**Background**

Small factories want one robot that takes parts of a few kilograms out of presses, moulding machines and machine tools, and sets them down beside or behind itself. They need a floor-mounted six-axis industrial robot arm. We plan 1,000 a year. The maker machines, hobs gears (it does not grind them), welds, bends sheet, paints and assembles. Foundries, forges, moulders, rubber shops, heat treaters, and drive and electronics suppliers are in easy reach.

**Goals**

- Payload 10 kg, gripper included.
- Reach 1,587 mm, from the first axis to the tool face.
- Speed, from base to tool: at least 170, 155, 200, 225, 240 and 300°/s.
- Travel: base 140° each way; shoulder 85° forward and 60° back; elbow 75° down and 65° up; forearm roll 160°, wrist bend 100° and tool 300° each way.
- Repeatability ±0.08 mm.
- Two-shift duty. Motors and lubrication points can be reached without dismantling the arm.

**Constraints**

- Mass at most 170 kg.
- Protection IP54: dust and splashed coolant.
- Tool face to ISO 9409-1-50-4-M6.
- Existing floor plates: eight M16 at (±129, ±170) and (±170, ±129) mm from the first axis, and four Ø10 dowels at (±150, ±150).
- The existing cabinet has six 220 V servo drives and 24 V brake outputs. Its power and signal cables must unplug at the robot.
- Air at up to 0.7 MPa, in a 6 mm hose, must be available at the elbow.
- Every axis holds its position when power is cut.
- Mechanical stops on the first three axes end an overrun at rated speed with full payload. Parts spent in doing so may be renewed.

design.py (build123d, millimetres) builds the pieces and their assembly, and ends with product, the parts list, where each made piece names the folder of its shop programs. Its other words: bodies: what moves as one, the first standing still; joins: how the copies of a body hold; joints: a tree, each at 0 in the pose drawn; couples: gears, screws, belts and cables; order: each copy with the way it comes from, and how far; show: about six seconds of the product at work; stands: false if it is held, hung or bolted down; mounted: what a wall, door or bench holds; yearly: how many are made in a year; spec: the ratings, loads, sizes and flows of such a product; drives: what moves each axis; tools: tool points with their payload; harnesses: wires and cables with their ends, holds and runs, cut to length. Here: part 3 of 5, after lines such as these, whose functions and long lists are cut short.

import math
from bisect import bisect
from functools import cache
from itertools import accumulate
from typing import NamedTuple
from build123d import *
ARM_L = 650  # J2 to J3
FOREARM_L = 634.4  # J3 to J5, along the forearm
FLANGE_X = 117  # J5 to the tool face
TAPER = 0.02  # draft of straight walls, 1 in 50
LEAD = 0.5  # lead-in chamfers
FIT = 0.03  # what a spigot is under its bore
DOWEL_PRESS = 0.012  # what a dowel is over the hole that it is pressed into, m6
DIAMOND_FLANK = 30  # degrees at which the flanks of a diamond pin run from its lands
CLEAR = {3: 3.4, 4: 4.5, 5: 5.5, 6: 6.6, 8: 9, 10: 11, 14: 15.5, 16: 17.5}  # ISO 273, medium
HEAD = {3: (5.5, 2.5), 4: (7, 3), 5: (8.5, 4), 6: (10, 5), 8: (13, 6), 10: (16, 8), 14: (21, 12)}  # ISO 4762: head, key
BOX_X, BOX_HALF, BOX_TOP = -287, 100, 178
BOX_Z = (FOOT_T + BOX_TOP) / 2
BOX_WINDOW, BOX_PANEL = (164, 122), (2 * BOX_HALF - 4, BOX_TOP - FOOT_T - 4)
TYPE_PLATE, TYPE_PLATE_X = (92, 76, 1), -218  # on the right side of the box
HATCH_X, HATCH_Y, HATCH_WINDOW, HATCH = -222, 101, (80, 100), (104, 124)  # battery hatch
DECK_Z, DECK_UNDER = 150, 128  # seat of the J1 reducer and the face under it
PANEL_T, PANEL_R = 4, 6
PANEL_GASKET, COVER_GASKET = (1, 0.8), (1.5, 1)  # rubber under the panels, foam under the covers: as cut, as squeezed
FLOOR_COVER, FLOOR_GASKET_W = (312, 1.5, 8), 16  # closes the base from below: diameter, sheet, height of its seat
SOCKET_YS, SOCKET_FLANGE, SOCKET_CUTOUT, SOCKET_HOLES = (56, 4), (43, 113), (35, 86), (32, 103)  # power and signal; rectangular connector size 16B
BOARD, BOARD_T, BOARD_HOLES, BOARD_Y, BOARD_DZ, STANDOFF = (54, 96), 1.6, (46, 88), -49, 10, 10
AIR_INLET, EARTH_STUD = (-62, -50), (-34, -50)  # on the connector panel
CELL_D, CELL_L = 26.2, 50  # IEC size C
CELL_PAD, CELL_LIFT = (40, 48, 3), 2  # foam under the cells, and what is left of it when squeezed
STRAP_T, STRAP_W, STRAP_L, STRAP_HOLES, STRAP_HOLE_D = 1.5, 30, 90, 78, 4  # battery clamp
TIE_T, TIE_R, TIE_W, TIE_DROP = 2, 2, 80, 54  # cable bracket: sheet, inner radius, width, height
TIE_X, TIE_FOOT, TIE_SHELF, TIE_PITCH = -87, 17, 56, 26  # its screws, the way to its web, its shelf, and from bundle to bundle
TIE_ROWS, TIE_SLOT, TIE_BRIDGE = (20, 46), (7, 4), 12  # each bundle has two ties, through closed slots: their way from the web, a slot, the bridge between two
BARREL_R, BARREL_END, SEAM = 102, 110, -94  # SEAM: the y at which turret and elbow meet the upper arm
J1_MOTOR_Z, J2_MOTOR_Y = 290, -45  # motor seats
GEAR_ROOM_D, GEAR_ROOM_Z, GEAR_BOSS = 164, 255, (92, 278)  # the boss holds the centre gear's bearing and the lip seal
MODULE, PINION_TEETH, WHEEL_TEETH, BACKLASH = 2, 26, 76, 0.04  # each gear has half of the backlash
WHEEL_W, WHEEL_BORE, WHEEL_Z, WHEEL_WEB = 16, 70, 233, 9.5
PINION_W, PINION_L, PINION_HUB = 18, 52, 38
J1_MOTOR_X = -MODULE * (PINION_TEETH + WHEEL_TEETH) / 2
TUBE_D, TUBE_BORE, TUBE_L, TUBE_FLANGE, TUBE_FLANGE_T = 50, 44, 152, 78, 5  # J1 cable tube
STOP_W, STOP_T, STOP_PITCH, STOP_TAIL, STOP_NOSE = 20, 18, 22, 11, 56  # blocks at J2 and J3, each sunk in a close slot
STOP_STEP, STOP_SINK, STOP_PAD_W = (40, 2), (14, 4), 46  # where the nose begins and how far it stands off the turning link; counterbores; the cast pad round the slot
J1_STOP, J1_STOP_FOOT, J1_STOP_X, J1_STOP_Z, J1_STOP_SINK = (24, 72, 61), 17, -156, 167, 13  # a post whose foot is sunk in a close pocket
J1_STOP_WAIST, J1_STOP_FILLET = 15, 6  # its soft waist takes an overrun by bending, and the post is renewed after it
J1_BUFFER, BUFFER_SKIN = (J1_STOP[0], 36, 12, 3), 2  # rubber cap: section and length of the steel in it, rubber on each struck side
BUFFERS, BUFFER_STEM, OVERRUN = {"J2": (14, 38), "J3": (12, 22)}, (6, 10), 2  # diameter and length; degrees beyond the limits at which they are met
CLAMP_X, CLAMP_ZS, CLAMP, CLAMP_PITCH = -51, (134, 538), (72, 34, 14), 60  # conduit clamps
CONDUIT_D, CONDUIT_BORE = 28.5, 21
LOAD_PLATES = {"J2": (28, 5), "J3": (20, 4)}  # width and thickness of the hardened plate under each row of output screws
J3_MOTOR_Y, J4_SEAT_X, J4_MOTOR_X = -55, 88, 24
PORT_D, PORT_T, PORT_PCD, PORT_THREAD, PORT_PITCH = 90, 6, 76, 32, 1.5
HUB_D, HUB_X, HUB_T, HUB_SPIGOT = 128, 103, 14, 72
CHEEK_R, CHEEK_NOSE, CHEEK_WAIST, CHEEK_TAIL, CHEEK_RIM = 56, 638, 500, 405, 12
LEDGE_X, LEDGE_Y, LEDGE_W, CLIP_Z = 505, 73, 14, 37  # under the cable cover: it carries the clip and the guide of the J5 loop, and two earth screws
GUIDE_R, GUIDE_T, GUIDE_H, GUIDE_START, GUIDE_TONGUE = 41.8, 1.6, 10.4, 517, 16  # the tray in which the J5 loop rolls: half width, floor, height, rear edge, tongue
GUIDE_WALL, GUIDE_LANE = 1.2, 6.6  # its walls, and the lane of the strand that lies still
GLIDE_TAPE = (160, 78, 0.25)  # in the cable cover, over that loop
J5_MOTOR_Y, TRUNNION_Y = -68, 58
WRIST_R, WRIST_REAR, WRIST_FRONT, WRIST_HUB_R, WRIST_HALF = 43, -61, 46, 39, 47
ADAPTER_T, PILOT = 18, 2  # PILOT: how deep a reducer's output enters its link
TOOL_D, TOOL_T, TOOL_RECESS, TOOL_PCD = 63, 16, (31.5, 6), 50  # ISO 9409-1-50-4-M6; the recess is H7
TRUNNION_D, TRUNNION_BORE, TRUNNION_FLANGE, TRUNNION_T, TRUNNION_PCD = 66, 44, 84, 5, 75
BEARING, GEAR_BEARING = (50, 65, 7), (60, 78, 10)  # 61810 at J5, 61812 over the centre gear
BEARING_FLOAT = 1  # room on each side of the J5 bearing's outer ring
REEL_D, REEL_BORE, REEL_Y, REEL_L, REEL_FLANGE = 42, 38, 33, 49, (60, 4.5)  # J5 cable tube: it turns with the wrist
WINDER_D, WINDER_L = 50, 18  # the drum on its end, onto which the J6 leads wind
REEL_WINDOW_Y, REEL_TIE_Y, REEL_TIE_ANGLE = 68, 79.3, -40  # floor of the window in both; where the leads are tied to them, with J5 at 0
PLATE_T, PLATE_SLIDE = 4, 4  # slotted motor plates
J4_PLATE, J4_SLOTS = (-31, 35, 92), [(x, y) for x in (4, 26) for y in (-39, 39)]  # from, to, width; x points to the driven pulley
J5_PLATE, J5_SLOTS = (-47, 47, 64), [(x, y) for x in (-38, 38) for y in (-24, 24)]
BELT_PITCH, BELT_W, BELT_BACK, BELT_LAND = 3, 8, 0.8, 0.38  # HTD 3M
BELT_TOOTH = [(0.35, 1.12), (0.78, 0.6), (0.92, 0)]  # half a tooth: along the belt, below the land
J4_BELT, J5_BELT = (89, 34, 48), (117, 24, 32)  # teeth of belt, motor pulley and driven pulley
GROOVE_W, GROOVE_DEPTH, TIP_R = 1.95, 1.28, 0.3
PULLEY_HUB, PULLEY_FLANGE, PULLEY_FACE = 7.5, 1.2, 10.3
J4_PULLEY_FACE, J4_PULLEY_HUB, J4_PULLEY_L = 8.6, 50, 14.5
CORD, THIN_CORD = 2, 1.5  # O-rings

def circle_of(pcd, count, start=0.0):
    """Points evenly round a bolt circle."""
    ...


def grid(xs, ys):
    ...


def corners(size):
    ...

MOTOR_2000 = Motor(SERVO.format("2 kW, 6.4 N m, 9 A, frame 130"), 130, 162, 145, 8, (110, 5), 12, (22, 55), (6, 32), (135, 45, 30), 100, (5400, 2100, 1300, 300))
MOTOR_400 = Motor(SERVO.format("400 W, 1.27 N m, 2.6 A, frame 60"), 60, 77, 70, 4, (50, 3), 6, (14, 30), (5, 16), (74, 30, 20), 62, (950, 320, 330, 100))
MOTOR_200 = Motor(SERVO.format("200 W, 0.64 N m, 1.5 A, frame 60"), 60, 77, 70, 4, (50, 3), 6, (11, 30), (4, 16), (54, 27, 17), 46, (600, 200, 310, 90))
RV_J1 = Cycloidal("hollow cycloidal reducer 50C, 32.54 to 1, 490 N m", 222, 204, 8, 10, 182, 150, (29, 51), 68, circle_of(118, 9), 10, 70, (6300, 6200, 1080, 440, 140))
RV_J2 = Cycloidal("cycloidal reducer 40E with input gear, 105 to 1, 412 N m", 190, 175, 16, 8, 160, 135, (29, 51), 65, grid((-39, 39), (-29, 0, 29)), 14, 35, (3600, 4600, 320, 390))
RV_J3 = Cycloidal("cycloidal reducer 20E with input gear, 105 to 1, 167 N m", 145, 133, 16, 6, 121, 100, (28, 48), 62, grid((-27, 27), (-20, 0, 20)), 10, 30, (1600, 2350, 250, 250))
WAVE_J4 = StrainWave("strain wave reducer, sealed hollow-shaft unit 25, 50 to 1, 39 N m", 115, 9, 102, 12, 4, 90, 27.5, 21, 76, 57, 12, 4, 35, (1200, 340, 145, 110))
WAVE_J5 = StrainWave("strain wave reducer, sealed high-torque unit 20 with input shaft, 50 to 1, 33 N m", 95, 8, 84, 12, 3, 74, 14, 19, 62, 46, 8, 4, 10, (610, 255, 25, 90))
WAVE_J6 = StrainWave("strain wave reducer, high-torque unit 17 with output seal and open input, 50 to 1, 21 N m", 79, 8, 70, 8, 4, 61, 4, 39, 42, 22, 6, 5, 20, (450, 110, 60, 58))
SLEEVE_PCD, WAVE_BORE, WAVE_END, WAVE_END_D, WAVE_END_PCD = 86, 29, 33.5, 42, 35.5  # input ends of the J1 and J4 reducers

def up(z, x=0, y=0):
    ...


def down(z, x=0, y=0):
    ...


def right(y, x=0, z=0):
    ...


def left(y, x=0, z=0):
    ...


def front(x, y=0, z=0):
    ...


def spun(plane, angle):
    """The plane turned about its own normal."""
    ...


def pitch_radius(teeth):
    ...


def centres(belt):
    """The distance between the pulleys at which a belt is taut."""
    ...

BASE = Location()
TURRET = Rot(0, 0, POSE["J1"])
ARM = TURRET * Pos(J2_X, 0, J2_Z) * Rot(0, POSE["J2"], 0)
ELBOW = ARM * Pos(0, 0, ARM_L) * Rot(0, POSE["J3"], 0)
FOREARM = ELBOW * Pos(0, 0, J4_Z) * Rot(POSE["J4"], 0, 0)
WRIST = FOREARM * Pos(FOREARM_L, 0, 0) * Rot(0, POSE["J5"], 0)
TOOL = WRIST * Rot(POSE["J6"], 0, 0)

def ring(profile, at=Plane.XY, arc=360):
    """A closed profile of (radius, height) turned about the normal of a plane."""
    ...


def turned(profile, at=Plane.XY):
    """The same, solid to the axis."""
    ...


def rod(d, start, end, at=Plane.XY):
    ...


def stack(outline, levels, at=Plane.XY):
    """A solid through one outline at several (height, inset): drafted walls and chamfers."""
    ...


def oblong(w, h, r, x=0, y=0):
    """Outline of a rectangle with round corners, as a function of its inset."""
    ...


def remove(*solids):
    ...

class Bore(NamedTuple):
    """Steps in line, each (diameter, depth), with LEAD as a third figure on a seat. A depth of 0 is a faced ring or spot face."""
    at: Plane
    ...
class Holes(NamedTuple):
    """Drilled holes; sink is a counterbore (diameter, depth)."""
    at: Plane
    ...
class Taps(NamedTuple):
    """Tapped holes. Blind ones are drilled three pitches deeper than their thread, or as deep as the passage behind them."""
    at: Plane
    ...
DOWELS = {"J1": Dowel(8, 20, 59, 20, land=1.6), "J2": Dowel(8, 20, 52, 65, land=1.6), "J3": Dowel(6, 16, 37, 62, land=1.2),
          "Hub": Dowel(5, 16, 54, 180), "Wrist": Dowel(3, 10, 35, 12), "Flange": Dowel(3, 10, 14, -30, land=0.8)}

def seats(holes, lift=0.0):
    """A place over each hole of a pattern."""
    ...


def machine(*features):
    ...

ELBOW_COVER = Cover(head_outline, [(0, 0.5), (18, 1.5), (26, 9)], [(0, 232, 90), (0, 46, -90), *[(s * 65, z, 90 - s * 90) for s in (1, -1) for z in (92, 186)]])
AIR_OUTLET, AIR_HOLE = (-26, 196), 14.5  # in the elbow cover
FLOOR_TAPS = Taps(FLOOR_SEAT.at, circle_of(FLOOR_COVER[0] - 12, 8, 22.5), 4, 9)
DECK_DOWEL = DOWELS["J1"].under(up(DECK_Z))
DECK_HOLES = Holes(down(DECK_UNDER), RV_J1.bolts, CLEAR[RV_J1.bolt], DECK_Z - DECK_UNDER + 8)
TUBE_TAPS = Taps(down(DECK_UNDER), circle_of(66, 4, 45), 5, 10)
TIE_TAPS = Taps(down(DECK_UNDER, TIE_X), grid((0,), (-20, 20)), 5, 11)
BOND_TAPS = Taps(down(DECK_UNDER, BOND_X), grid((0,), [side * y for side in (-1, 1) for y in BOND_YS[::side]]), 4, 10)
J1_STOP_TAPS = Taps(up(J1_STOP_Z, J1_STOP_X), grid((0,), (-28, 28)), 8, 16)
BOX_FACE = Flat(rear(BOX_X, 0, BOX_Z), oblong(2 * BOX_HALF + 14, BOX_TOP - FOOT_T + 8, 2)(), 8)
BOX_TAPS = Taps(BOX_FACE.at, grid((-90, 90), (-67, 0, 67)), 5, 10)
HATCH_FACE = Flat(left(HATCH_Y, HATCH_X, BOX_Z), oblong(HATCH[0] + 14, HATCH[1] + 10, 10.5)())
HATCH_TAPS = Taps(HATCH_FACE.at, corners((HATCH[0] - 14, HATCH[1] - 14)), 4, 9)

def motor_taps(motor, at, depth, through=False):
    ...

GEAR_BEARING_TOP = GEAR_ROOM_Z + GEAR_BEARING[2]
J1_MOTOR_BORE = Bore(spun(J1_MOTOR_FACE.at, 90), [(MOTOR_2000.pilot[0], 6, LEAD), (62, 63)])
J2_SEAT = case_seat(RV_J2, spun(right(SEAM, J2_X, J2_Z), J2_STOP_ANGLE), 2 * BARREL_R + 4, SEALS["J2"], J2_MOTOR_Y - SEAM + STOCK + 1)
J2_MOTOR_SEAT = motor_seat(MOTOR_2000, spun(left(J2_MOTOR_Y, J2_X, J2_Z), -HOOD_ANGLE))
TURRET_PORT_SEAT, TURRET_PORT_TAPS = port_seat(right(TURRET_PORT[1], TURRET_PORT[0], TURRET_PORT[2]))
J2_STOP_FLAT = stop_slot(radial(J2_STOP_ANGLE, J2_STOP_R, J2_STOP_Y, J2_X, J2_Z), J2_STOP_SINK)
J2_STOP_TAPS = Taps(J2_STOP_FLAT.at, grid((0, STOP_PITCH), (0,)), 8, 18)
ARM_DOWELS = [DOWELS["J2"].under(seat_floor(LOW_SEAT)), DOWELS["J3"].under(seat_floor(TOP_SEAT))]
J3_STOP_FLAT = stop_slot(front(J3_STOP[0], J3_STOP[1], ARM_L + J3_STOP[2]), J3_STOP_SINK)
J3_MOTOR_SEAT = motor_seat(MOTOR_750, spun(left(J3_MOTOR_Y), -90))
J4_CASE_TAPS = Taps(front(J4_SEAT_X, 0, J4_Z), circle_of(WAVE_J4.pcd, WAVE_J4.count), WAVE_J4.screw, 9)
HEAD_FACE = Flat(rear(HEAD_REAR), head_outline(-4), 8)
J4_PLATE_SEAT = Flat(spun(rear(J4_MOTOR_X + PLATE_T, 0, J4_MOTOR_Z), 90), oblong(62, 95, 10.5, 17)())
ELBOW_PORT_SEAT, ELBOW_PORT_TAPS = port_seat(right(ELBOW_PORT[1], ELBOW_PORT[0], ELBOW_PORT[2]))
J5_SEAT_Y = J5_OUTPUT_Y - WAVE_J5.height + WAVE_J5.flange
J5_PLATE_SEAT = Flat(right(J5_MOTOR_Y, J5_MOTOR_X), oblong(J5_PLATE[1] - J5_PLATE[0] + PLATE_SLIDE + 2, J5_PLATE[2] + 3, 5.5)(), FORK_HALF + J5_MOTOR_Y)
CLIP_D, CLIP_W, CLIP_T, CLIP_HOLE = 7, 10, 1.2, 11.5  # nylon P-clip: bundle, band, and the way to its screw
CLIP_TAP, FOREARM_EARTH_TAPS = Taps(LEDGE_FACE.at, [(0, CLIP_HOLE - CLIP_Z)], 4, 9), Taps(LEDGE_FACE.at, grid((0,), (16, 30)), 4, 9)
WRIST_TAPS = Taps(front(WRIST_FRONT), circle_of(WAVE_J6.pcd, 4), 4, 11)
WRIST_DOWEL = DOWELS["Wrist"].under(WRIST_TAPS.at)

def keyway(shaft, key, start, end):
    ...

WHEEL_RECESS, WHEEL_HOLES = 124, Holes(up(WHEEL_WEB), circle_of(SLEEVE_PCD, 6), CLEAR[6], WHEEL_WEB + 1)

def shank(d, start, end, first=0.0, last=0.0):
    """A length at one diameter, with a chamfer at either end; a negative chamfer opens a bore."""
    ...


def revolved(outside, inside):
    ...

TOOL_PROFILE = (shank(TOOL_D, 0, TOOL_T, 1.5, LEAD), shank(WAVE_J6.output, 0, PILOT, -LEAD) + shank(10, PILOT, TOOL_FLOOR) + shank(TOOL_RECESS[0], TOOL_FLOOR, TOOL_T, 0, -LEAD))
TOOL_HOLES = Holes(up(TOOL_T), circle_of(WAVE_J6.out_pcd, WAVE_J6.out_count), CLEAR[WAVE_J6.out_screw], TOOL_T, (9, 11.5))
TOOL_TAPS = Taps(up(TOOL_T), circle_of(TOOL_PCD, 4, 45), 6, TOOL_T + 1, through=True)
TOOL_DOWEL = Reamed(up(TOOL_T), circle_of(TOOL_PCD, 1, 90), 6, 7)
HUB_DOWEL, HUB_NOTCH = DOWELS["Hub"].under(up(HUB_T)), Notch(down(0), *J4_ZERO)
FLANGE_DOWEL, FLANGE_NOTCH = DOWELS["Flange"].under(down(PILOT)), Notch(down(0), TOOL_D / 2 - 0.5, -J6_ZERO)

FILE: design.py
def make_tool_flange():
    with BuildPart() as flange:
        revolve(revolved(*TOOL_PROFILE), Axis.Z)
        machine(TOOL_HOLES, TOOL_TAPS, TOOL_DOWEL, FLANGE_DOWEL, FLANGE_NOTCH)
    return flange.part


# ---------------------------------------------------------------- guide of the J5 loop: its underside on z = 0, J5 on the origin

GUIDE_FOOT = up(TRUNNION_Y + TRUNNION_T - LEDGE_Y, TRUNNION_PCD / 2)  # a well that stands on the trunnion, under the strand that doesn't move


def guide_outline(inset=0.0, start=GUIDE_START):
    nose, r, tail = CHEEK_NOSE - FOREARM_L, GUIDE_R - inset, start - FOREARM_L + inset
    return Wire([Edge.make_three_point_arc((nose, -r), (nose + r, 0), (nose, r)), *Wire.make_polygon([(nose, r), (tail, r), (tail, -r), (nose, -r)], close=False).edges()])


def guide_well(inset=0.0):
    r, depth = 5.5 - inset, -GUIDE_FOOT.origin.Z + inset
    return turned([(r, inset), (r + TAPER * (depth - inset), depth)], GUIDE_FOOT)


def guide_wall(inset):
    """A U-shaped wall, open to the rear."""
    lean = TAPER * GUIDE_H / 2
    inside = stack(lambda inset: guide_outline(inset, LEDGE_X), [(0, inset + GUIDE_WALL), (GUIDE_H, inset + GUIDE_WALL - lean)])
    return stack(guide_outline, [(0, inset), (GUIDE_H, inset + lean)]) - inside


def make_loop_guide():
    screw, span = LEDGE_X - FOREARM_L, 2 * (FOREARM_L - LEDGE_X)
    with BuildPart() as guide:
        add(guide_wall(GUIDE_WALL + GUIDE_LANE))
        remove(stack(oblong(span, span, 1, 0, span / 2 - 6), [(0, 0), (GUIDE_H, -TAPER * GUIDE_H)]))  # the inner wall ends before the well
        add(guide_wall(0))
        with BuildSketch():
            add(Face(guide_outline(GUIDE_WALL / 2)))
            SlotCenterPoint((GUIDE_START - FOREARM_L, 0), (screw, 0), GUIDE_TONGUE)
        extrude(amount=GUIDE_T, dir=(0, 0, 1))
        add(guide_well())
        remove(guide_well(GUIDE_T))
        machine(Bore(up(GUIDE_T), [(WINDER_D + 2, GUIDE_T, LEAD)]), *[Holes(at, [(0, 0)], CLEAR[4], GUIDE_T) for at in (up(GUIDE_T, screw), GUIDE_FOOT.offset(GUIDE_T))])
    return guide.part


def make_glide_tape():
    with BuildPart() as tape:
        with BuildSketch():
            SlotOverall(*GLIDE_TAPE[:2])
        extrude(amount=GLIDE_TAPE[2])
    return tape.part


# ---------------------------------------------------------------- belt drives

J4_PULLEY_TOP = J4_PULLEY_L - 3
J4_PULLEY_PROFILE = (shank(J4_PULLEY_HUB, -3, J4_PULLEY_TOP - J4_PULLEY_FACE, LEAD) + shank(2 * (pitch_radius(J4_BELT[2]) - BELT_LAND), J4_PULLEY_TOP - J4_PULLEY_FACE, J4_PULLEY_TOP),
                     shank(WAVE_END_D, -3, 0, -LEAD) + shank(WAVE_BORE, 0, J4_PULLEY_TOP))
J4_PULLEY_HOLES = Holes(up(J4_PULLEY_TOP), circle_of(WAVE_END_PCD, 6), CLEAR[3], J4_PULLEY_TOP + 1)


def groove_mouth(teeth):
    return math.sqrt((pitch_radius(teeth) - BELT_LAND - TIP_R) ** 2 - (GROOVE_W / 2 + TIP_R) ** 2) + 0.02


def pulley_grooves(teeth, z):
    """What is cut from the blank: grooves whose mouths are rounded over the tips."""
    tips, half = pitch_radius(teeth) - BELT_LAND, GROOVE_W / 2
    root, mouth = tips - GROOVE_DEPTH + half, groove_mouth(teeth)
    with BuildLine() as groove:
        ThreePointArc((root, half), (root - half, 0), (root, -half))
        for side in (1, -1):
            Line((root, side * half), (mouth, side * half))
            TangentArc((mouth, side * half), (mouth + TIP_R, side * (half + TIP_R)), tangent=(1, 0))
        Polyline((mouth + TIP_R, half + TIP_R), (tips + 1, 0), (mouth + TIP_R, -half - TIP_R))
    with BuildSketch(Plane.XY.offset(z)) as grooves:
        with PolarLocations(0, teeth):
            add(Face(groove.wire()))
    return grooves.sketch


def make_j4_pulley():
    with BuildPart() as pulley:
        revolve(revolved(*J4_PULLEY_PROFILE), Axis.Z)
        extrude(pulley_grooves(J4_BELT[2], J4_PULLEY_TOP), -J4_PULLEY_FACE, mode=Mode.SUBTRACT)
        machine(J4_PULLEY_HOLES)
    return pulley.part


def set_screw_tap(bore):
    return Taps(left(bore / 2 + 5, 0, PULLEY_HUB / 2), [(0, 0)], 4, 6, through=True)


def make_pulley(teeth, bore, key, flanged=True):
    tips, low = 2 * (pitch_radius(teeth) - BELT_LAND), PULLEY_HUB + PULLEY_FLANGE
    high = low + PULLEY_FACE
    outside = shank(bore + 10, 0, PULLEY_HUB) + shank(tips + 4, PULLEY_HUB, low) + shank(tips, low, high) + shank(tips + 4, high, high + PULLEY_FLANGE)
    if not flanged:  # a belt slips on over a driven pulley
        outside = shank(bore + 10, 0, low) + shank(tips, low, high)
    with BuildPart() as pulley:
        revolve(revolved(outside, shank(bore, 0, outside[-1][1], -0.3)), Axis.Z)
        extrude(pulley_grooves(teeth, low), PULLEY_FACE, mode=Mode.SUBTRACT)
        remove(keyway(bore, key, 0, high + PULLEY_FLANGE))
        machine(set_screw_tap(bore))
    return pulley.part


def belt_point(belt, s, h=0.0):
    """The point s along a belt's pitch line, clockwise from the top of the motor pulley, and h outside it."""
    r1, r2, span = pitch_radius(belt[1]), pitch_radius(belt[2]), centres(belt)
    a = math.asin((r1 - r2) / span)
    run, wrap = span * math.cos(a), r2 * (math.pi - 2 * a)
    if s < run:
        return (r1 + h) * math.sin(a) + s * math.cos(a), (r1 + h) * math.cos(a) - s * math.sin(a)
    if s < run + wrap:
        t = math.pi / 2 - a - (s - run) / r2
        return span + (r2 + h) * math.cos(t), (r2 + h) * math.sin(t)
    s -= run + wrap
    if s < run:
        return span + (r2 + h) * math.sin(a) - s * math.cos(a), -(r2 + h) * math.cos(a) - s * math.sin(a)
    t = a - math.pi / 2 - (s - run) / r1
    return (r1 + h) * math.cos(t), (r1 + h) * math.sin(t)


def in_mesh(belt):
    """Where the two pulleys stand, each turned so that a groove takes a tooth of the belt."""
    teeth = [belt_point(belt, (k + 0.5) * BELT_PITCH) for k in range(belt[0])]
    return [Pos(centre, 0) * Rot(0, 0, math.degrees(math.atan2(y, x - centre))) for (x, y), centre in ((min(teeth), 0), (max(teeth), centres(belt)))]


def make_belt(belt):
    tooth = [(-u, depth) for u, depth in BELT_TOOTH[::-1]] + BELT_TOOTH
    inside = [belt_point(belt, (k + 0.5) * BELT_PITCH + u, -BELT_LAND - depth) for k in range(belt[0]) for u, depth in tooth]
    run = math.sqrt(centres(belt) ** 2 - (pitch_radius(belt[2]) - pitch_radius(belt[1])) ** 2)
    (x1, y1), (x2, y2) = belt_point(belt, 0, BELT_BACK), belt_point(belt, run, BELT_BACK)
    with BuildPart() as loop:
        with BuildLine() as back:
            Line((x1, y1), (x2, y2))
            ThreePointArc((x2, y2), (centres(belt) + pitch_radius(belt[2]) + BELT_BACK, 0), (x2, -y2))
            Line((x2, -y2), (x1, -y1))
            ThreePointArc((x1, -y1), (-pitch_radius(belt[1]) - BELT_BACK, 0), (x1, y1))
        extrude(Face(back.wire(), [Wire.make_polygon(inside)]), BELT_W, dir=(0, 0, 1))
    return loop.part


PLATE_TAPS = motor_taps(MOTOR_200, up(PLATE_T), PLATE_T + 1, through=True)


def motor_plate(size, slots):
    start, end, width = size
    with BuildPart() as plate:
        with BuildSketch():
            with Locations(((start + end) / 2, 0)):
                RectangleRounded(end - start, width, 6)
            Circle(MOTOR_200.pilot[0] / 2 + 0.2, mode=Mode.SUBTRACT)
            with Locations(*slots):
                SlotCenterToCenter(PLATE_SLIDE, CLEAR[4], mode=Mode.SUBTRACT)
        extrude(amount=PLATE_T)
        machine(PLATE_TAPS)
    return plate.part


def make_j4_motor_plate():
    return motor_plate(J4_PLATE, J4_SLOTS)


def make_j5_motor_plate():
    return motor_plate(J5_PLATE, J5_SLOTS)


# ---------------------------------------------------------------- stops and clamps

STOP_HOLES = Holes(up(STOP_T), J2_STOP_TAPS.points, CLEAR[8], STOP_T + 1, STOP_SINK)
J1_STOP_HOLES = Holes(down(0), J1_STOP_TAPS.points, CLEAR[8], J1_STOP_FOOT + 1)
CLAMP_SQUEEZE = 1.2  # a saddle presses the conduit against the arm's wall
CLAMP_TAPS = Taps(right(0, 0, CLAMP[2] / 2), grid((-CLAMP_PITCH / 2, CLAMP_PITCH / 2), (0,)), 5, 13)


def stop_outline():
    with BuildSketch() as outline:
        with Locations((-STOP_TAIL, 0)):
            Rectangle(STOP_TAIL + STOP_NOSE, STOP_W, align=(Align.MIN, Align.CENTER))
        fillet(vertices().group_by(Axis.X)[0], 6)
    return outline.sketch


def make_stop_block():
    with BuildPart() as block:
        extrude(stop_outline(), STOP_T)
        with Locations((STOP_STEP[0], 0, 0)):
            Box(STOP_NOSE, STOP_W, STOP_STEP[1], align=(Align.MIN, Align.CENTER, Align.MIN), mode=Mode.SUBTRACT)
        machine(STOP_HOLES)
    return block.part


def j1_stop_profile():
    """Foot, waist and head."""
    (_, length, height), standing = J1_STOP, (Align.CENTER, Align.MIN)
    with BuildSketch() as profile:
        Rectangle(length, J1_STOP_FOOT, align=standing)
        Rectangle(J1_STOP_WAIST, height, align=standing)
        with Locations((0, height - J1_BUFFER[2])):
            Rectangle(*J1_BUFFER[1:3], align=standing)
        fillet(vertices().filter_by_position(Axis.X, -J1_STOP_WAIST, J1_STOP_WAIST), J1_STOP_FILLET)
    return profile.sketch


def make_j1_stop():
    profile = j1_stop_profile()
    with BuildPart() as block:
        with BuildSketch(Plane.YZ):
            add(profile)
        extrude(amount=J1_STOP[0] / 2, both=True)
        ends = edges().filter_by(Axis.Z).group_by(Axis.Y)
        fillet(ends[0] + ends[-1], J1_STOP_FILLET)
        machine(J1_STOP_HOLES)
    return block.part


def cap_shapes():
    """The outside of the J1 stop's rubber cap and the room in it; its mouth lies on z = 0."""
    a, b, length, side = J1_BUFFER
    return (stack(oblong(a + 2 * BUFFER_SKIN, b + 2 * side, 2), [(0, 0), (length + BUFFER_SKIN, 0.3)]),
            stack(oblong(a, b, 0.1), [(0, -0.25), (length, 0)]))


def make_j1_buffer():
    skin, room = cap_shapes()
    with BuildPart() as cap:
        add(skin)
        remove(room)
    return cap.part


def buffer_profile(joint):
    d, length = BUFFERS[joint]
    return shank(BUFFER_STEM[0] + 0.1, -BUFFER_STEM[1], 0, LEAD) + shank(d, 0, length)


def crush_buffer(joint):
    with BuildPart() as plug:
        add(turned([(d / 2, z) for d, z in buffer_profile(joint)]))
    return plug.part


def make_j2_buffer():
    return crush_buffer("J2")


def make_j3_buffer():
    return crush_buffer("J3")


def load_plate(rv, width, thickness):
    row = [(0, y) for x, y in rv.bolts if x > 0]
    with BuildPart() as plate:
        with BuildSketch():
            SlotCenterToCenter(2 * row[-1][1], width, rotation=90)
            with Locations(*row):
                Circle(rv.bolt / 2 + 0.5, mode=Mode.SUBTRACT)
        extrude(amount=thickness)
    return plate.part


def make_j2_load_plate():
    return load_plate(RV_J2, *LOAD_PLATES["J2"])


def make_j3_load_plate():
    return load_plate(RV_J3, *LOAD_PLATES["J3"])


def make_conduit_clamp():
    with BuildPart() as clamp:
        with BuildSketch():
            RectangleRounded(*CLAMP[:2], 2, align=(Align.CENTER, Align.MIN))
            SlotOverall(2 * (CONDUIT_D - CLAMP_SQUEEZE), CONDUIT_D, rotation=90, mode=Mode.SUBTRACT)
            fillet(vertices().group_by(Axis.Y)[0].sort_by_distance((0, 0, 0))[:2], 2)
        extrude(amount=CLAMP[2])
        machine(CLAMP_TAPS)
    return clamp.part


# ---------------------------------------------------------------- sheet metal and the board in the base

PANEL_TAPS = [*[Taps(up(PANEL_T, -y), corners(SOCKET_HOLES), 4, PANEL_T + 1, through=True) for y in SOCKET_YS],
              Taps(up(PANEL_T, -BOARD_Y, BOARD_DZ), corners(BOARD_HOLES), 3, PANEL_T + 1, through=True),
              Taps(up(PANEL_T), [(-EARTH_STUD[0], EARTH_STUD[1])], 4, PANEL_T + 1, through=True)]
STRAP_TAPS = Taps(up(PANEL_T), grid((0,), (-STRAP_HOLES / 2, STRAP_HOLES / 2)), 3, PANEL_T + 1, through=True)
STRAP_HALF = CELL_D + STRAP_T / 2
STRAP_PATH = [(-STRAP_L / 2, 0), (-STRAP_HALF, 0), (-STRAP_HALF, CELL_D + CELL_LIFT), (STRAP_HALF, CELL_D + CELL_LIFT), (STRAP_HALF, 0), (STRAP_L / 2, 0)]
STRAP_TAB, STRAP_TOP = (18, 16), CELL_D + CELL_LIFT  # the tabs before the cells' ends: width, length
TAB_PATH = [(side * (CELL_L + STRAP_T + 1) / 2, STRAP_TOP - drop) for side, drop in ((-1, STRAP_TAB[1]), (-1, 0), (1, 0), (1, STRAP_TAB[1]))]
TIE_PATH = [(-9, 0), (TIE_FOOT, 0), (TIE_FOOT, TIE_DROP), (TIE_FOOT + TIE_SHELF, TIE_DROP)]
TIE_SLOTS = grid(TIE_ROWS, [lane * TIE_PITCH + side * (TIE_BRIDGE + TIE_SLOT[1]) / 2 for lane in (-1, 0, 1) for side in (-1, 1)])


def folded(path, t, r):
    """The section of a strip bent along a middle line (x, z); its first leg lies on z = 0."""
    line = Pos(0, t / 2) * FilletPolyline(*path, radius=r + t / 2).wire()
    sides = [edge for side in (Side.LEFT, Side.RIGHT) for edge in line.offset_2d(t / 2, side=side, closed=False).edges()]
    ends = [Edge.make_line(*[line @ end + (line % end).rotate(Axis.Z, turn) * t / 2 for turn in (90, -90)]) for end in (0, 1)]
    return Plane.XZ * Face(Wire(sides + ends))


def make_connector_panel():
    with BuildPart() as panel:
        with BuildSketch():
            RectangleRounded(*BOX_PANEL, PANEL_R)
            with Locations(*BOX_TAPS.points):
                Circle(CLEAR[5] / 2, mode=Mode.SUBTRACT)
            with Locations(*[(-y, 0) for y in SOCKET_YS]):
                RectangleRounded(*SOCKET_CUTOUT, 2, mode=Mode.SUBTRACT)
            with Locations((-AIR_INLET[0], AIR_INLET[1])):
                Circle(AIR_HOLE / 2, mode=Mode.SUBTRACT)
        extrude(amount=PANEL_T)
        machine(*PANEL_TAPS)
    return panel.part


def panel_gasket(size, window, taps):
    with BuildPart() as gasket:
        with BuildSketch():
            RectangleRounded(*size, PANEL_R)
            RectangleRounded(*window, 10, mode=Mode.SUBTRACT)
            with Locations(*taps.points):
                Circle(CLEAR[taps.d] / 2, mode=Mode.SUBTRACT)
        extrude(amount=PANEL_GASKET[0])
    return gasket.part


def make_panel_gasket():
    return panel_gasket(BOX_PANEL, BOX_WINDOW, BOX_TAPS)


def make_hatch_gasket():
    return panel_gasket(HATCH, HATCH_WINDOW, HATCH_TAPS)


def make_bottom_cover():
    with BuildPart() as cover:
        with BuildSketch():
            Circle(FLOOR_COVER[0] / 2)
            with Locations(*FLOOR_TAPS.points):
                Circle(CLEAR[4] / 2, mode=Mode.SUBTRACT)
        extrude(amount=FLOOR_COVER[1])
    return cover.part


def make_bottom_gasket():
    with BuildPart() as gasket:
        with BuildSketch():
            Circle(FLOOR_COVER[0] / 2)
            Circle(FLOOR_COVER[0] / 2 - FLOOR_GASKET_W, mode=Mode.SUBTRACT)
            with Locations(*FLOOR_TAPS.points):
                Circle(CLEAR[4] / 2, mode=Mode.SUBTRACT)
        extrude(amount=COVER_GASKET[0])
    return gasket.part


def make_type_plate():
    with BuildPart() as plate:
        with BuildSketch():
            RectangleRounded(*TYPE_PLATE[:2], 3)
        extrude(amount=TYPE_PLATE[2])
    return plate.part


def make_battery_panel():
    with BuildPart() as panel:
        with BuildSketch():
            RectangleRounded(*HATCH, PANEL_R)
            with Locations(*HATCH_TAPS.points):
                Circle(CLEAR[4] / 2, mode=Mode.SUBTRACT)
        extrude(amount=PANEL_T)
        machine(STRAP_TAPS)
    return panel.part


def make_battery_clamp():
    profile, tabs = folded(STRAP_PATH, STRAP_T, STRAP_T), Rot(0, 0, 90) * folded(TAB_PATH, STRAP_T, STRAP_T)
    with BuildPart() as clamp:
        extrude(profile, STRAP_W / 2, both=True)
        extrude(tabs, STRAP_TAB[0] / 2, both=True)
        machine(Holes(up(STRAP_T), [(y, x) for x, y in STRAP_TAPS.points], STRAP_HOLE_D, STRAP_T))
    return clamp.part


def make_cable_bracket():
    profile = folded(TIE_PATH, TIE_T, TIE_R)
    with BuildPart() as bracket:
        extrude(profile, TIE_W / 2, both=True)
        with BuildSketch(up(TIE_DROP, TIE_FOOT)):
            with Locations(*TIE_SLOTS):
                RectangleRounded(*TIE_SLOT, 1)
        extrude(amount=TIE_T, mode=Mode.SUBTRACT)
        machine(Holes(up(TIE_T), TIE_TAPS.points, CLEAR[5], TIE_T))
    return bracket.part


def make_encoder_board():
    with BuildPart() as board:
        with BuildSketch():
            Rectangle(*BOARD)
            with Locations(*corners(BOARD_HOLES)):
                Circle(1.6, mode=Mode.SUBTRACT)
        extrude(amount=BOARD_T)
    return board.part


# ---------------------------------------------------------------- servo motors: the flange face on z = 0, the shaft up, key and sockets toward +x

ROUND_SOCKETS = [(-19, 21), (19, 15)]  # frame 130: y and diameter of the M17 power socket and the M12 encoder socket
FLAT_SOCKETS = [(-9, 10.3), (8, 13.3)]  # smaller frames: y and width of the Micro-Fit 2x3 and 2x4 sockets


def socket_x(motor):
    return motor.frame / 2 + (11 if motor is MOTOR_2000 else 0.5)


def motor_section(motor, z, inset=0.0, reliefs=True):
    with BuildSketch(Plane.XY.offset(z)) as outline:
        Rectangle(motor.frame - 2 * inset, motor.frame - 2 * inset)
        Circle(motor.corner / 2 - inset, mode=Mode.INTERSECT)
        if reliefs:  # way for the screw heads and the key
            with PolarLocations(motor.pcd / 2 + 10, 4, 45):
                SlotCenterToCenter(20, HEAD[motor.screw][0] + 3, mode=Mode.SUBTRACT)
    return outline.sketch


def make_motor_stator(motor):
    with BuildPart() as stator:
        extrude(motor_section(motor, 0, reliefs=False), -motor.flange)
        extrude(motor_section(motor, -motor.flange), motor.flange - motor.lengths[0])
        add(turned([(d / 2, z) for d, z in shank(motor.pilot[0] - FIT, 0, motor.pilot[1], 0, LEAD)]))
        machine(Holes(up(0), circle_of(motor.pcd, 4, 45), CLEAR[motor.screw], motor.flange + 1))
        remove(rod(0.5 * motor.frame + 1, 10 - motor.lengths[0], -motor.flange - 6))
        remove(rod(motor.shaft[0] + 6.1, -motor.lengths[0], motor.pilot[1]))
        mouth = front(socket_x(motor), 0, -motor.sockets)
        if motor is MOTOR_2000:
            add([rod(d + 4, -12, 0, front(socket_x(motor), y, -motor.sockets)) for y, d in ROUND_SOCKETS])
            machine(*[Holes(mouth, [(y, 0)], d + 0.4, 1) for y, d in ROUND_SOCKETS])
        else:
            add(stack(oblong(34, 11, 2), [(-1, 0), (0, 0)], mouth))
            remove(*[Solid.make_box(w, 7.3, 6.2, Plane(mouth.location * Pos(y - w / 2, -3.65, -6.2))) for y, w in FLAT_SOCKETS])
        if motor.frame in MOTOR_RINGS:
            remove(o_ring_groove(MOTOR_RINGS[motor.frame], up(0)))
    return stator.part


def key_place(shaft, key):
    """A key lies in its shaft toward +x, 2 mm from the end."""
    return spun(front(shaft[0] / 2 - 0.6 * key[0], 0, shaft[1] - 2 - key[1] / 2), 90).location


def make_key(key):
    with BuildPart() as bar:
        with BuildSketch():
            SlotOverall(key[1], key[0])
        extrude(amount=key[0])
    return bar.part


def shaft_tap(motor):
    return Taps(up(motor.shaft[1]), [(0, 0)], *((6, 16) if motor.frame > 60 else (4, 10)))


def make_motor_rotor(motor):
    (d, length), shoulder, tail = motor.shaft, motor.pilot[1] + 1, -sum(motor.lengths) + 6
    steps = shank(d + 6, tail, 10.2 - motor.lengths[0]) + shank(0.5 * motor.frame, 10.2 - motor.lengths[0], -motor.flange - 6.2) + shank(d + 6, -motor.flange - 6.2, shoulder)
    with BuildPart() as rotor:
        add(turned([(size / 2, z) for size, z in steps + shank(d - 0.01, shoulder, length, 0, LEAD)]))
        remove(key_place(motor.shaft, motor.key) * make_key(motor.key))
        machine(shaft_tap(motor))
    return rotor.part


def make_motor_brake(motor):
    with BuildPart() as brake:
        extrude(motor_section(motor, -motor.lengths[0], 0.5), -motor.lengths[1])
        remove(rod(motor.shaft[0] + 7, -sum(motor.lengths), 0))
    return brake.part


def make_motor_encoder(motor):
    start, end, r = -sum(motor.lengths[:2]), -sum(motor.lengths), 0.45 * motor.frame
    with BuildPart() as encoder:
        add(turned([(r, start), (r - 1, end + 0.1 * r), (0.9 * r - 1, end)]))
        remove(rod(motor.shaft[0] + 7, end + 5, 0))
    return encoder.part


# ---------------------------------------------------------------- cycloidal reducers: the output face on z = 0, the motor's side up; discs and pins undrawn

MOTOR_RINGS, TUBE_RING, DECK_RING, ADAPTER_RING = {130: 116, 80: 72}, 46.5, 138, 77  # bores of O-rings; the motors' by frame
GEAR_SEAT = WHEEL_Z - DECK_Z
SLEEVE_TAPS = Taps(up(GEAR_SEAT), WHEEL_HOLES.points, 6, 12, through=True)
INPUT_TIP = 9  # where an input gear ends, under the head and the bonded seal of its draw bolt
MAIN_BEARING, INPUT_BEARING = (11, 13), (10, 10)  # sections of a reducer's main bearings, and of the J1 input's lower bearing


def case_ring(rv):
    return round((rv.body + rv.output) / 2) + 1 if rv is not RV_J1 else 170


def output_ring(rv):
    return rv.hub + 18 if rv is RV_J1 else rv.output - 12  # at J1 it lies inside the screws


def o_ring_groove(bore, at):
    return ring([(bore / 2 - 0.3, 1), (bore / 2 + CORD + 0.5, 1), (bore / 2 + CORD + 0.5, -1.5), (bore / 2 - 0.3, -1.5)], at)


def make_o_ring(bore, cord=CORD):
    with BuildPart() as seal:
        Torus(bore / 2 + cord / 2, cord / 2)
    return seal.part


def bearing_levels(rv):
    return 10, rv.length - 3 - MAIN_BEARING[1]


def carrier_taps(rv):
    return Taps(down(0), rv.bolts, rv.bolt, 1.5 * rv.bolt + 5)


def make_reducer_case(rv):
    low, high = bearing_levels(rv)
    seat, width = rv.output + 6, MAIN_BEARING[1]
    outside = shank(rv.body, 7, rv.flange[0], 1) + shank(rv.od, *rv.flange, LEAD, LEAD) + shank(rv.body - FIT, rv.flange[1], rv.length, 0, LEAD)
    inside = (shank(rv.output + 1, 7, low) + shank(seat, low, low + width) + shank(rv.output - 2, low + width, high)
              + shank(seat, high, high + width) + shank(rv.output + 1, high + width, rv.length))
    with BuildPart() as case:
        revolve(revolved(outside, inside), Axis.Z)
        machine(Holes(up(rv.flange[1]), circle_of(rv.pcd, rv.count, 180 / rv.count), CLEAR[rv.screw], rv.flange[1] - rv.flange[0]))
        remove(o_ring_groove(case_ring(rv), up(rv.length)))
    return case.part


def make_reducer_carrier(rv, dowel):
    low, high = bearing_levels(rv)
    outside = (shank(rv.output - FIT, 0, low - 1, LEAD) + shank(rv.output - 9, low - 1, low) + shank(rv.output + 6 - 2 * MAIN_BEARING[0] - 0.06, low, high + MAIN_BEARING[1])
               + shank(rv.output - 9, high + MAIN_BEARING[1], rv.length + 1))
    with BuildPart() as carrier:
        revolve(revolved(outside, shank(57 if rv is RV_J1 else rv.hub + 0.2, 0, rv.length + 1)), Axis.Z)
        machine(carrier_taps(rv), dowel.over(up(0)))
        remove(o_ring_groove(output_ring(rv), down(0)))
        if rv is RV_J1:  # the grease comes down past the three crankshafts and the discs, and leaves round the tube
            remove(rod(rv.hub + 8, 0, 10), rod(120, 36, 40), o_ring_groove(DECK_RING, down(0)))
            machine(Bore(up(rv.length + 1), [(rv.hub + 2 * INPUT_BEARING[0], INPUT_BEARING[1]), (rv.hub + 14, INPUT_BEARING[1] + 2)]),
                    Holes(up(rv.length + 1), circle_of(112, 3, 60), 16, 32))
        else:  # the ends of the two crankshafts, by which the grease gets in
            machine(Holes(down(0), circle_of(0.6 * rv.output, 2, 90), 0.2 * rv.output, rv.length + 2))
    return carrier.part


def make_unit_bearing(outside, size):
    """A bearing within a reducer: its rings, and the ball row between them."""
    (depth, width), outer = size, outside / 2
    with BuildPart() as bearing:
        with BuildSketch(Plane.XZ):
            with Locations((outer - depth / 2, width / 2)):
                Rectangle(depth, width)
                Rectangle(0.3 * depth, width, mode=Mode.SUBTRACT)
                RegularPolygon(0.34 * depth, 8)
        revolve(axis=Axis.Z)
    return bearing.part


def make_main_bearing(rv):
    return make_unit_bearing(rv.output + 6, MAIN_BEARING)

def motor_distance(rv):
    return rv.flange[1] - SEAM + (J2_MOTOR_Y if rv is RV_J2 else J3_MOTOR_Y)


def make_input_gear(rv, motor):
    top, floor = motor_distance(rv) - motor.pilot[1] - 1, motor_distance(rv) - motor.shaft[1] - 2
    with BuildPart() as gear:
        add(turned([(d / 2, z) for d, z in shank(0.6 * rv.hub, INPUT_TIP, floor - 6, 1) + shank(rv.hub, floor - 6, top, 1, 1)]))
        remove(rod(motor.shaft[0], floor, top), keyway(motor.shaft[0], motor.key[0], floor, top))
        Hole(CLEAR[6] / 2)
    return gear.part


def make_input_sleeve():
    """It carries the centre gear between two bearings: one in the carrier, one in the turret."""
    top, journal, end = RV_J1.length + 1, GEAR_ROOM_Z - DECK_Z, GEAR_BEARING_TOP - DECK_Z
    start = top - INPUT_BEARING[1]
    outside = (shank(RV_J1.hub - 0.06, start, top) + shank(RV_J1.hub + 6, top, GEAR_SEAT - 12) + shank(SLEEVE_PCD + 14, GEAR_SEAT - 12, GEAR_SEAT)
               + shank(WHEEL_BORE - FIT, GEAR_SEAT, GEAR_SEAT + 9, 0, LEAD) + shank(GEAR_BEARING[0] + 5, GEAR_SEAT + 9, journal) + shank(GEAR_BEARING[0] + 0.02, journal, end, 0, LEAD))
    with BuildPart() as sleeve:
        revolve(revolved(outside, shank(TUBE_D + 3, start, end)), Axis.Z)
        machine(SLEEVE_TAPS)
    return sleeve.part


# ---------------------------------------------------------------- strain wave reducers: the back of the flange on z = 0, the output up; splines undrawn

ROLLER_RING = 9  # section of the crossed roller bearing
J5_INPUT, J5_INPUT_KEY = (WAVE_J5.hub, 35), (3, 12)
J6_SHAFT_END, J6_WEB = MOTOR_200.shaft[1] - ADAPTER_T, 4
WAVE_END_TAPS = Taps(down(-WAVE_END), J4_PULLEY_HOLES.points, 3, 5.5, through=True)


def output_taps(wave):
    return Taps(up(wave.height), circle_of(wave.out_pcd, wave.out_count), wave.out_screw, 10)


def roller_seat(wave):
    """Bore and top of the crossed roller bearing."""
    return wave.output - 7, wave.height - 5


def make_wave_housing(wave):
    bore, top = roller_seat(wave)
    outside = shank(wave.body - FIT, -wave.depth, 0, LEAD) + shank(wave.od, 0, wave.flange) + shank(wave.body - FIT, wave.flange, wave.height - 3, 0, 1)
    inside = (shank(wave.hub + 0.1, -wave.depth, top - ROLLER_RING - 2) + shank(bore + 7, top - ROLLER_RING - 2, top - ROLLER_RING)
              + shank(bore + 14, top - ROLLER_RING, top) + shank(wave.output + 1, top, wave.height - 3))
    with BuildPart() as housing:
        revolve(revolved(outside, inside), Axis.Z)
        machine(Holes(up(wave.flange), circle_of(wave.pcd, wave.count), CLEAR[wave.screw], wave.flange))
        if wave is WAVE_J6:  # waist behind the tool flange
            revolve(revolved(shank(wave.od, wave.height - 8, wave.height), shank(wave.body - 7, wave.height - 8, wave.height)), Axis.Z, mode=Mode.SUBTRACT)
    return housing.part


def make_wave_output(wave):
    bore, top = roller_seat(wave)
    with BuildPart() as output:
        add(turned([(d / 2, z) for d, z in shank(bore + 5, top - ROLLER_RING - 1.5, top - ROLLER_RING) + shank(bore - 0.06, top - ROLLER_RING, top)
                    + shank(wave.output - FIT, top, wave.height, 0, LEAD)]))
        machine(output_taps(wave))
        if wave is WAVE_J4:
            Hole(wave.hub / 2 + 0.3)
        if wave is WAVE_J6:
            machine(DOWELS["Flange"].over(down(wave.height)))
    return output.part


def make_roller_bearing(wave):
    bore, top = roller_seat(wave)
    with BuildPart() as bearing:
        with BuildSketch(Plane.XZ):
            with Locations((bore / 2 + 3.5, top - ROLLER_RING / 2)):
                Rectangle(7, ROLLER_RING)
                Rectangle(1, ROLLER_RING, mode=Mode.SUBTRACT)
                RegularPolygon(2.5, 4)
        revolve(axis=Axis.Z)
    return bearing.part


def make_wave_input(wave):
    top = roller_seat(wave)[1] - ROLLER_RING - 2
    with BuildPart() as shaft:
        if wave is WAVE_J4:
            outside = shank(WAVE_END_D - FIT, -WAVE_END, -wave.depth - 0.4, 0.3) + shank(wave.hub, -wave.depth - 0.4, wave.height - 1)
            revolve(revolved(outside, shank(WAVE_BORE, -WAVE_END, wave.height - 1)), Axis.Z)
            machine(WAVE_END_TAPS)
        elif wave is WAVE_J5:
            add(turned([(d / 2, z) for d, z in shank(wave.hub - 0.01, -J5_INPUT[1], top, LEAD)]))
            remove(Rot(180, 0, 0) * key_place(J5_INPUT, J5_INPUT_KEY) * make_key(J5_INPUT_KEY))
        else:
            add(rod(wave.hub, -8, top))
            remove(rod(MOTOR_200.shaft[0], -8, J6_SHAFT_END), keyway(MOTOR_200.shaft[0], MOTOR_200.key[0], -8, J6_SHAFT_END))
            machine(Holes(up(top), [(0, 0)], CLEAR[4], top, (8, top - J6_SHAFT_END - J6_WEB)))
    return shaft.part


# ---------------------------------------------------------------- standard parts

def hexagon(across, z):
    with BuildSketch(Plane.XY.offset(z)) as shape:
        RegularPolygon(across / 2, 6, major_radius=False)
    return shape.sketch


@cache
def make_screw(d, length):
    head, key = HEAD[d]
    with BuildPart() as screw:
        add(turned([(size / 2, z) for size, z in shank(d, -length, 0, 0.4) + shank(head, 0, d, 0, 0.1 * d)]))
        extrude(hexagon(key, d), -0.55 * d, mode=Mode.SUBTRACT)
    return screw.part


def make_set_screw():
    with BuildPart() as screw:
        add(turned([(size / 2, z) for size, z in shank(4, -5, 0, 0.6)]))
        extrude(hexagon(2, 0), -2, mode=Mode.SUBTRACT)
    return screw.part


def make_washer(bore, outside, t):
    with BuildPart() as washer:
        revolve(revolved(shank(outside, 0, t), shank(bore, 0, t)), Axis.Z)
    return washer.part


def make_screw_plug(d, length, collar, key):
    with BuildPart() as plug:
        add(turned([(size / 2, z) for size, z in shank(d, -length, 0, 0.7) + shank(collar, 0, 3, 0, LEAD)]))
        extrude(hexagon(key, 3), -key, mode=Mode.SUBTRACT)
    return plug.part


def make_dowel(dowel):
    with BuildPart() as pin:
        add(turned([(d / 2, z) for d, z in shank(dowel.d + DOWEL_PRESS, 0, dowel.length, 0.1 * dowel.d, 0.1 * dowel.d)]))
    return pin.part


def make_diamond_pin(dowel):
    """Its round shank is pressed in. Its head slides into the mate, and bears on two lands at +y and -y."""
    r, half, lead = dowel.d / 2, dowel.length / 2, 0.1 * dowel.d
    slope = math.tan(math.radians(DIAMOND_FLANK))
    tip = math.sqrt(r ** 2 - (dowel.land / 2) ** 2) + dowel.land / 2 / slope
    with BuildPart() as pin:
        add(turned([(d / 2, z) for d, z in shank(dowel.d + DOWEL_PRESS, 0, half, lead) + shank(dowel.d - FIT, half, dowel.length, 0, lead)]))
        with BuildSketch(up(half)):
            Circle(dowel.d)
            Polygon((tip * slope, 0), (0, tip), (-tip * slope, 0), (0, -tip), align=None, mode=Mode.SUBTRACT)
        extrude(amount=half, mode=Mode.SUBTRACT)
    return pin.part


def make_p_clip():
    """The bundle lies along y, over the origin."""
    middle = CLIP_D / 2 + CLIP_T
    with BuildPart() as clip:
        with BuildSketch(Plane.XZ):
            Rectangle(CLIP_HOLE + CLIP_W / 2, 2 * CLIP_T, align=Align.MIN)
            with Locations((0, middle)):
                Circle(middle)
                Circle(CLIP_D / 2, mode=Mode.SUBTRACT)
        extrude(amount=CLIP_W / 2, both=True)
        fillet(clip.edges().filter_by(Axis.Z).group_by(Axis.X)[-1], 0.4 * CLIP_W)
        machine(Holes(up(2 * CLIP_T), [(CLIP_HOLE, 0)], 4.4, 2 * CLIP_T))
    return clip.part


def make_standoff():
    with BuildPart() as standoff:
        extrude(hexagon(5.5, 0), STANDOFF)
        add(rod(3, -PANEL_T, 0))
        remove(rod(3, STANDOFF - 7, STANDOFF))
    return standoff.part


def make_cell():
    with BuildPart() as cell:
        Cylinder(CELL_D / 2, CELL_L, align=(Align.CENTER, Align.CENTER, Align.MIN))
        fillet(cell.edges().filter_by(GeomType.CIRCLE), 1.5)
    return cell.part


def make_foam_pad():
    with BuildPart() as pad:
        Box(*CELL_PAD, align=(Align.CENTER, Align.CENTER, Align.MIN))
    return pad.part


def make_lip_seal(shaft, outside, width):
    r, room = shaft / 2, (outside - shaft) / 2
    case = [(0.93, 0), (1, 0.1), (1, 0.9), (0.93, 1), (0.76, 1), (0.72, 0.95), (0.72, 0.28)]
    lip = [(0.3, 0.28), (0.25, 0.42), (0.4, 0.56), (0.4, 0.88), (0.3, 0.95), (0.23, 0.95), (0, 0.72), (0.2, 0.28), (0.22, 0)]
    with BuildPart() as seal:
        add(ring([(r + a * room, b * width) for a, b in case] + [(r + a * width, b * width) for a, b in lip]))
    return seal.part


def ball_row(bearing):
    """The circle that the balls run on, and their diameter."""
    return (bearing[0] + bearing[1]) / 2, (bearing[1] - bearing[0]) / 4


def make_bearing_ring(bearing, outer):
    (bore, outside, width), (circle, ball) = bearing, ball_row(bearing)
    sizes = (circle + 0.6 * ball, outside) if outer else (bore, circle - 0.6 * ball)
    with BuildPart() as race:
        revolve(revolved(shank(sizes[1], 0, width, 0.3, 0.3), shank(sizes[0], 0, width, -0.3, -0.3)), Axis.Z)
        with Locations((0, 0, width / 2)):
            Torus(circle / 2, 0.52 * ball, mode=Mode.SUBTRACT)
    return race.part


def make_bearing_balls(bearing):
    (circle, ball), middle = ball_row(bearing), bearing[2] / 2
    cage = (middle - 0.7, middle + ball / 2 + 0.4)
    with BuildPart() as balls:
        revolve(revolved(shank(circle + 1.3, *cage), shank(circle - 1.3, *cage)), Axis.Z)
        with Locations((0, 0, middle)), PolarLocations(circle / 2, 24, 7.5):
            Sphere(ball / 2)
    return balls.part


FITTING_L, FITTING_BORE, FITTING_SEAL, FITTING_SEAL_L, FITTING_SQUEEZE, BULKHEAD_L, INSERT_DEPTH = 30, 26, 16, 14, 2, 16, 12


def make_conduit_fitting():
    """Its bore passes the harness's plugs one after the other."""
    with BuildPart() as fitting:
        extrude(hexagon(40, 0), 7)
        add(turned([(d / 2, z) for d, z in shank(PORT_THREAD, -12, 0, 1) + shank(35, 0, 10) + shank(40, 10, 22, 1, 1) + shank(35, 22, FITTING_L, 0, 1.5)]))
        machine(Bore(up(FITTING_L), [(CONDUIT_D, FITTING_L - 4, LEAD), (FITTING_BORE, FITTING_L - 4 + FITTING_SEAL_L), (FITTING_BORE - 2, FITTING_L + 13)]))
    return fitting.part


def make_conduit_seal():
    """The fitting's slit insert, which is opened over the laid bundle and pressed home; the bore squeezes it onto the wires."""
    with BuildPart() as seal:
        revolve(revolved(shank(FITTING_BORE + FITTING_SQUEEZE, -FITTING_SEAL_L, 0, 1), shank(FITTING_SEAL, -FITTING_SEAL_L, 0)), Axis.Z)
        Box(FITTING_BORE, 0.1, 3 * FITTING_SEAL_L, align=(Align.MIN, Align.CENTER, Align.CENTER), mode=Mode.SUBTRACT)
    return seal.part


def make_cable_gland(size):
    with BuildPart() as gland:
        extrude(hexagon(size.across, 0), 6)
        extrude(hexagon(size.across, 10), size.length - 16)
        add(turned([(d / 2, z) for d, z in shank(size.thread, -size.stub, 10, 1) + shank(size.across - 2, 10, size.length, 0, 0.16 * size.across)]))
        Hole(size.cable / 2)
        if size.conduit:
            machine(Bore(up(size.length), [(size.conduit, size.length - 10, LEAD)]))
    return gland.part


def make_air_nut():
    with BuildPart() as nut:
        extrude(hexagon(17, 0), -4)
        Hole(7)
    return nut.part


def make_air_bulkhead():
    """A push-in bulkhead union; the wall lies under z = 0."""
    with BuildPart() as union:
        extrude(hexagon(17, 0), 4)
        add(turned([(d / 2, z) for d, z in shank(14, -BULKHEAD_L, BULKHEAD_L - 4, 1, 1)]))
        Hole(3.05)
    return union.part


def make_panel_socket():
    """Bulkhead housing of size 16B with two levers, and its insert."""
    with BuildPart() as socket:
        add(stack(oblong(*SOCKET_FLANGE, 5), [(PANEL_GASKET[1], 0), (4, 0)]))
        add(stack(oblong(41, 93, 5), [(4, 0), (29, 0.5)]))
        add(stack(oblong(34, 84, 3), [(-INSERT_DEPTH, 0), (4, 0)]))
        remove(stack(oblong(35, 86, 3), [(18, 0), (30, 0)]))
        for side in (1, -1):
            with BuildSketch(front(0)):
                Polygon(*[(side * y, z) for y, z in ((22, 12), (34, 10), (45, 24), (45, 38), (36, 38), (24, 24))][::side], align=None)
            add(extrude(amount=23.5, both=True, mode=Mode.PRIVATE) - Solid.make_box(39, 200, 60, Plane((-19.5, -100, 0))))
        machine(Holes(up(4), corners(SOCKET_HOLES), CLEAR[4], 4))
    return socket.part


def make_socket_gasket():
    with BuildPart() as gasket:
        with BuildSketch():
            RectangleRounded(*SOCKET_FLANGE, 5)
            RectangleRounded(*SOCKET_CUTOUT, 3, mode=Mode.SUBTRACT)
            with Locations(*corners(SOCKET_HOLES)):
                Circle(CLEAR[4] / 2, mode=Mode.SUBTRACT)
        extrude(amount=PANEL_GASKET[0])
    return gasket.part


# ---------------------------------------------------------------- where the units sit

FLIP = Rot(180, 0, 0)


def lift(z):
    return Pos(0, 0, z)


def on(frame, holes, z=0.0):
    """A place over each hole of a pattern, in the product."""
    return [frame * place for place in seats(holes, z)]


J1_REDUCER = up(DECK_Z).location
J1_WHEEL = TURRET * lift(WHEEL_Z)
J1_MOTOR = TURRET * J1_MOTOR_BORE.at.location * FLIP
J1_ROTOR = TURRET * Pos(J1_MOTOR_X, 0, J1_MOTOR_Z) * Rot(0, 0, 180 / PINION_TEETH) * FLIP
PINION_END = J1_ROTOR * lift(MOTOR_2000.pilot[1] + 1 + PINION_L)
J2_CASE = TURRET * J2_SEAT.at.location * lift(RV_J2.flange[1]) * FLIP
J2_CARRIER = ARM * left(SEAM - RV_J2.flange[1]).location
J2_MOTOR = TURRET * J2_MOTOR_SEAT.at.location * FLIP
J3_CASE = ELBOW * left(SEAM - RV_J3.flange[1]).location
J3_CARRIER = ARM * left(SEAM - RV_J3.flange[1], 0, ARM_L).location
J3_MOTOR = ELBOW * J3_MOTOR_SEAT.at.location * FLIP
J4_UNIT = ELBOW * J4_CASE_TAPS.at.location
J4_MOTOR = ELBOW * J4_PLATE_SEAT.at.location * lift(PLATE_T) * FLIP
J4_ROTOR, J4_DRIVEN = (J4_MOTOR * place for place in in_mesh(J4_BELT))
J4_INPUT = J4_DRIVEN * lift(J4_SEAT_X - J4_MOTOR_X)
J4_PULLEY = J4_INPUT * lift(-WAVE_END) * FLIP
HUB = FOREARM * front(HUB_X).location
J5_UNIT = FOREARM * left(J5_SEAT_Y - WAVE_J5.flange, FOREARM_L).location
J5_DRIVE = FOREARM * J5_PLATE_SEAT.at.location
J5_MOTOR = J5_DRIVE * Rot(0, 0, 180)
J5_ROTOR, J5_DRIVEN = (J5_DRIVE * place for place in in_mesh(J5_BELT))
J5_SHAFT = J5_DRIVEN * lift(J5_MOTOR_Y - J5_SEAT_Y + WAVE_J5.flange)
J5_BEARING = left(WRIST_HALF - BEARING_FLOAT - BEARING[2]).location
ADAPTER = WRIST * WRIST_TAPS.at.location
TOOL_FLANGE = TOOL * front(FLANGE_X - TOOL_T).location
J6_OUTPUT = TOOL * front(WRIST_FRONT + ADAPTER_T).location
# each dowel: the copy that it is pressed into, and the mouth of its hole there
PINNED = {"J1": ("Base-1", on(BASE, DECK_DOWEL)), "J2": ("Upper arm-1", on(ARM, ARM_DOWELS[0])), "J3": ("Upper arm-1", on(ARM, ARM_DOWELS[1])),
          "Hub": ("Forearm hub-1", on(HUB, HUB_DOWEL)), "Wrist": ("Wrist body-1", on(WRIST, WRIST_DOWEL)),
          "Flange": ("Tool flange-1", on(TOOL_FLANGE, FLANGE_DOWEL))}
INPUT_TIPS = [J2_MOTOR * lift(motor_distance(RV_J2) - INPUT_TIP), J3_MOTOR * lift(motor_distance(RV_J3) - INPUT_TIP)]
CLIP = on(FOREARM, CLIP_TAP)[0] * Rot(0, 0, 90) * Pos(-CLIP_HOLE, 0)
REEL, GUIDE = WRIST * spun(left(REEL_Y), -90 - REEL_TIE_ANGLE).location, FOREARM * left(LEDGE_Y, FOREARM_L).location
J4_PULLEY_GAP, J5_PULLEY_GAP = 9.5, 11  # from a motor's flange to its pulley
BELT_EDGE = PULLEY_HUB + PULLEY_FLANGE + (PULLEY_FACE - BELT_W) / 2
SMALL_PULLEYS = [(J4_ROTOR * lift(J4_PULLEY_GAP), MOTOR_400.shaft[0]), (J5_ROTOR * lift(J5_PULLEY_GAP), MOTOR_200.shaft[0]), (J5_DRIVEN * lift(J5_PULLEY_GAP), J5_INPUT[0])]
STOPS = [TURRET * J2_STOP_FLAT.at.location, ARM * J3_STOP_FLAT.at.location]
PORTS = [TURRET * TURRET_PORT_SEAT.at.location, ELBOW * ELBOW_PORT_SEAT.at.location]
PANEL, BATTERY_PANEL = (face.at.location * lift(PANEL_GASKET[1]) for face in (BOX_FACE, HATCH_FACE))
PANEL_X = BOX_X - PANEL_GASKET[1]
BOARD_PLACE = front(PANEL_X + STANDOFF, BOARD_Y, BOX_Z + BOARD_DZ).location
AIR_UNIONS = [PANEL * Pos(-AIR_INLET[0], AIR_INLET[1], PANEL_T), ELBOW * HEAD_FACE.at.location * Pos(*AIR_OUTLET, ELBOW_COVER.levels[-1][0])]
RING_SINK = -0.7  # an O-ring's middle, under the face of its groove
WASHER, END_WASHER = (4.3, 9, 0.8), (6.4, 30, 2.5)
BONDED_SEAL = (6.7, 11, 1)  # keeps the grease out of an input gear's bore

# socket cap screws, class 12.9, with threadlocker, which also seals the panels' through threads: thread, length, body, and the place of each
SCREWS = {
    "J1 carrier screw": (10, 40, "base", on(BASE, DECK_HOLES)),
    "Tube screw": (5, 12, "base", on(BASE, TUBE_TAPS, TUBE_FLANGE_T)),
    "Bracket screw": (5, 10, "base", on(BASE, TIE_TAPS, TIE_T)),
    "Bond screw": (4, 8, "base", on(BASE, BOND_TAPS, WASHER[2])),
    "Bottom screw": (4, 8, "base", on(BASE, FLOOR_TAPS, COVER_GASKET[1] + FLOOR_COVER[1])),
    "J1 stop screw": (8, 30, "base", on(BASE, J1_STOP_TAPS, J1_STOP_FOOT)),
    "Panel screw": (5, 12, "base", on(BASE, BOX_TAPS, PANEL_GASKET[1] + PANEL_T)),
    "Socket screw": (4, 8, "base", on(PANEL, PANEL_TAPS[0], 4) + on(PANEL, PANEL_TAPS[1], 4)),
    "Board screw": (3, 6, "base", [BOARD_PLACE * Pos(x, y, BOARD_T) for x, y in corners(BOARD_HOLES)]),
    "Earth screw": (4, 5, "base", [place * FLIP * lift(WASHER[2]) for place in on(PANEL, PANEL_TAPS[3], -PANEL_T)]),
    "Hatch screw": (4, 12, "base", on(BASE, HATCH_TAPS, PANEL_GASKET[1] + PANEL_T)),
    "Battery screw": (3, 5, "base", [place * FLIP for place in on(BATTERY_PANEL, STRAP_TAPS, -PANEL_T - STRAP_T)]),
    "Centre gear screw": (6, 20, "J1 gear", on(J1_WHEEL, WHEEL_HOLES)),
    "Pinion screw": (6, 20, "J1 rotor", [PINION_END * lift(END_WASHER[2])]),
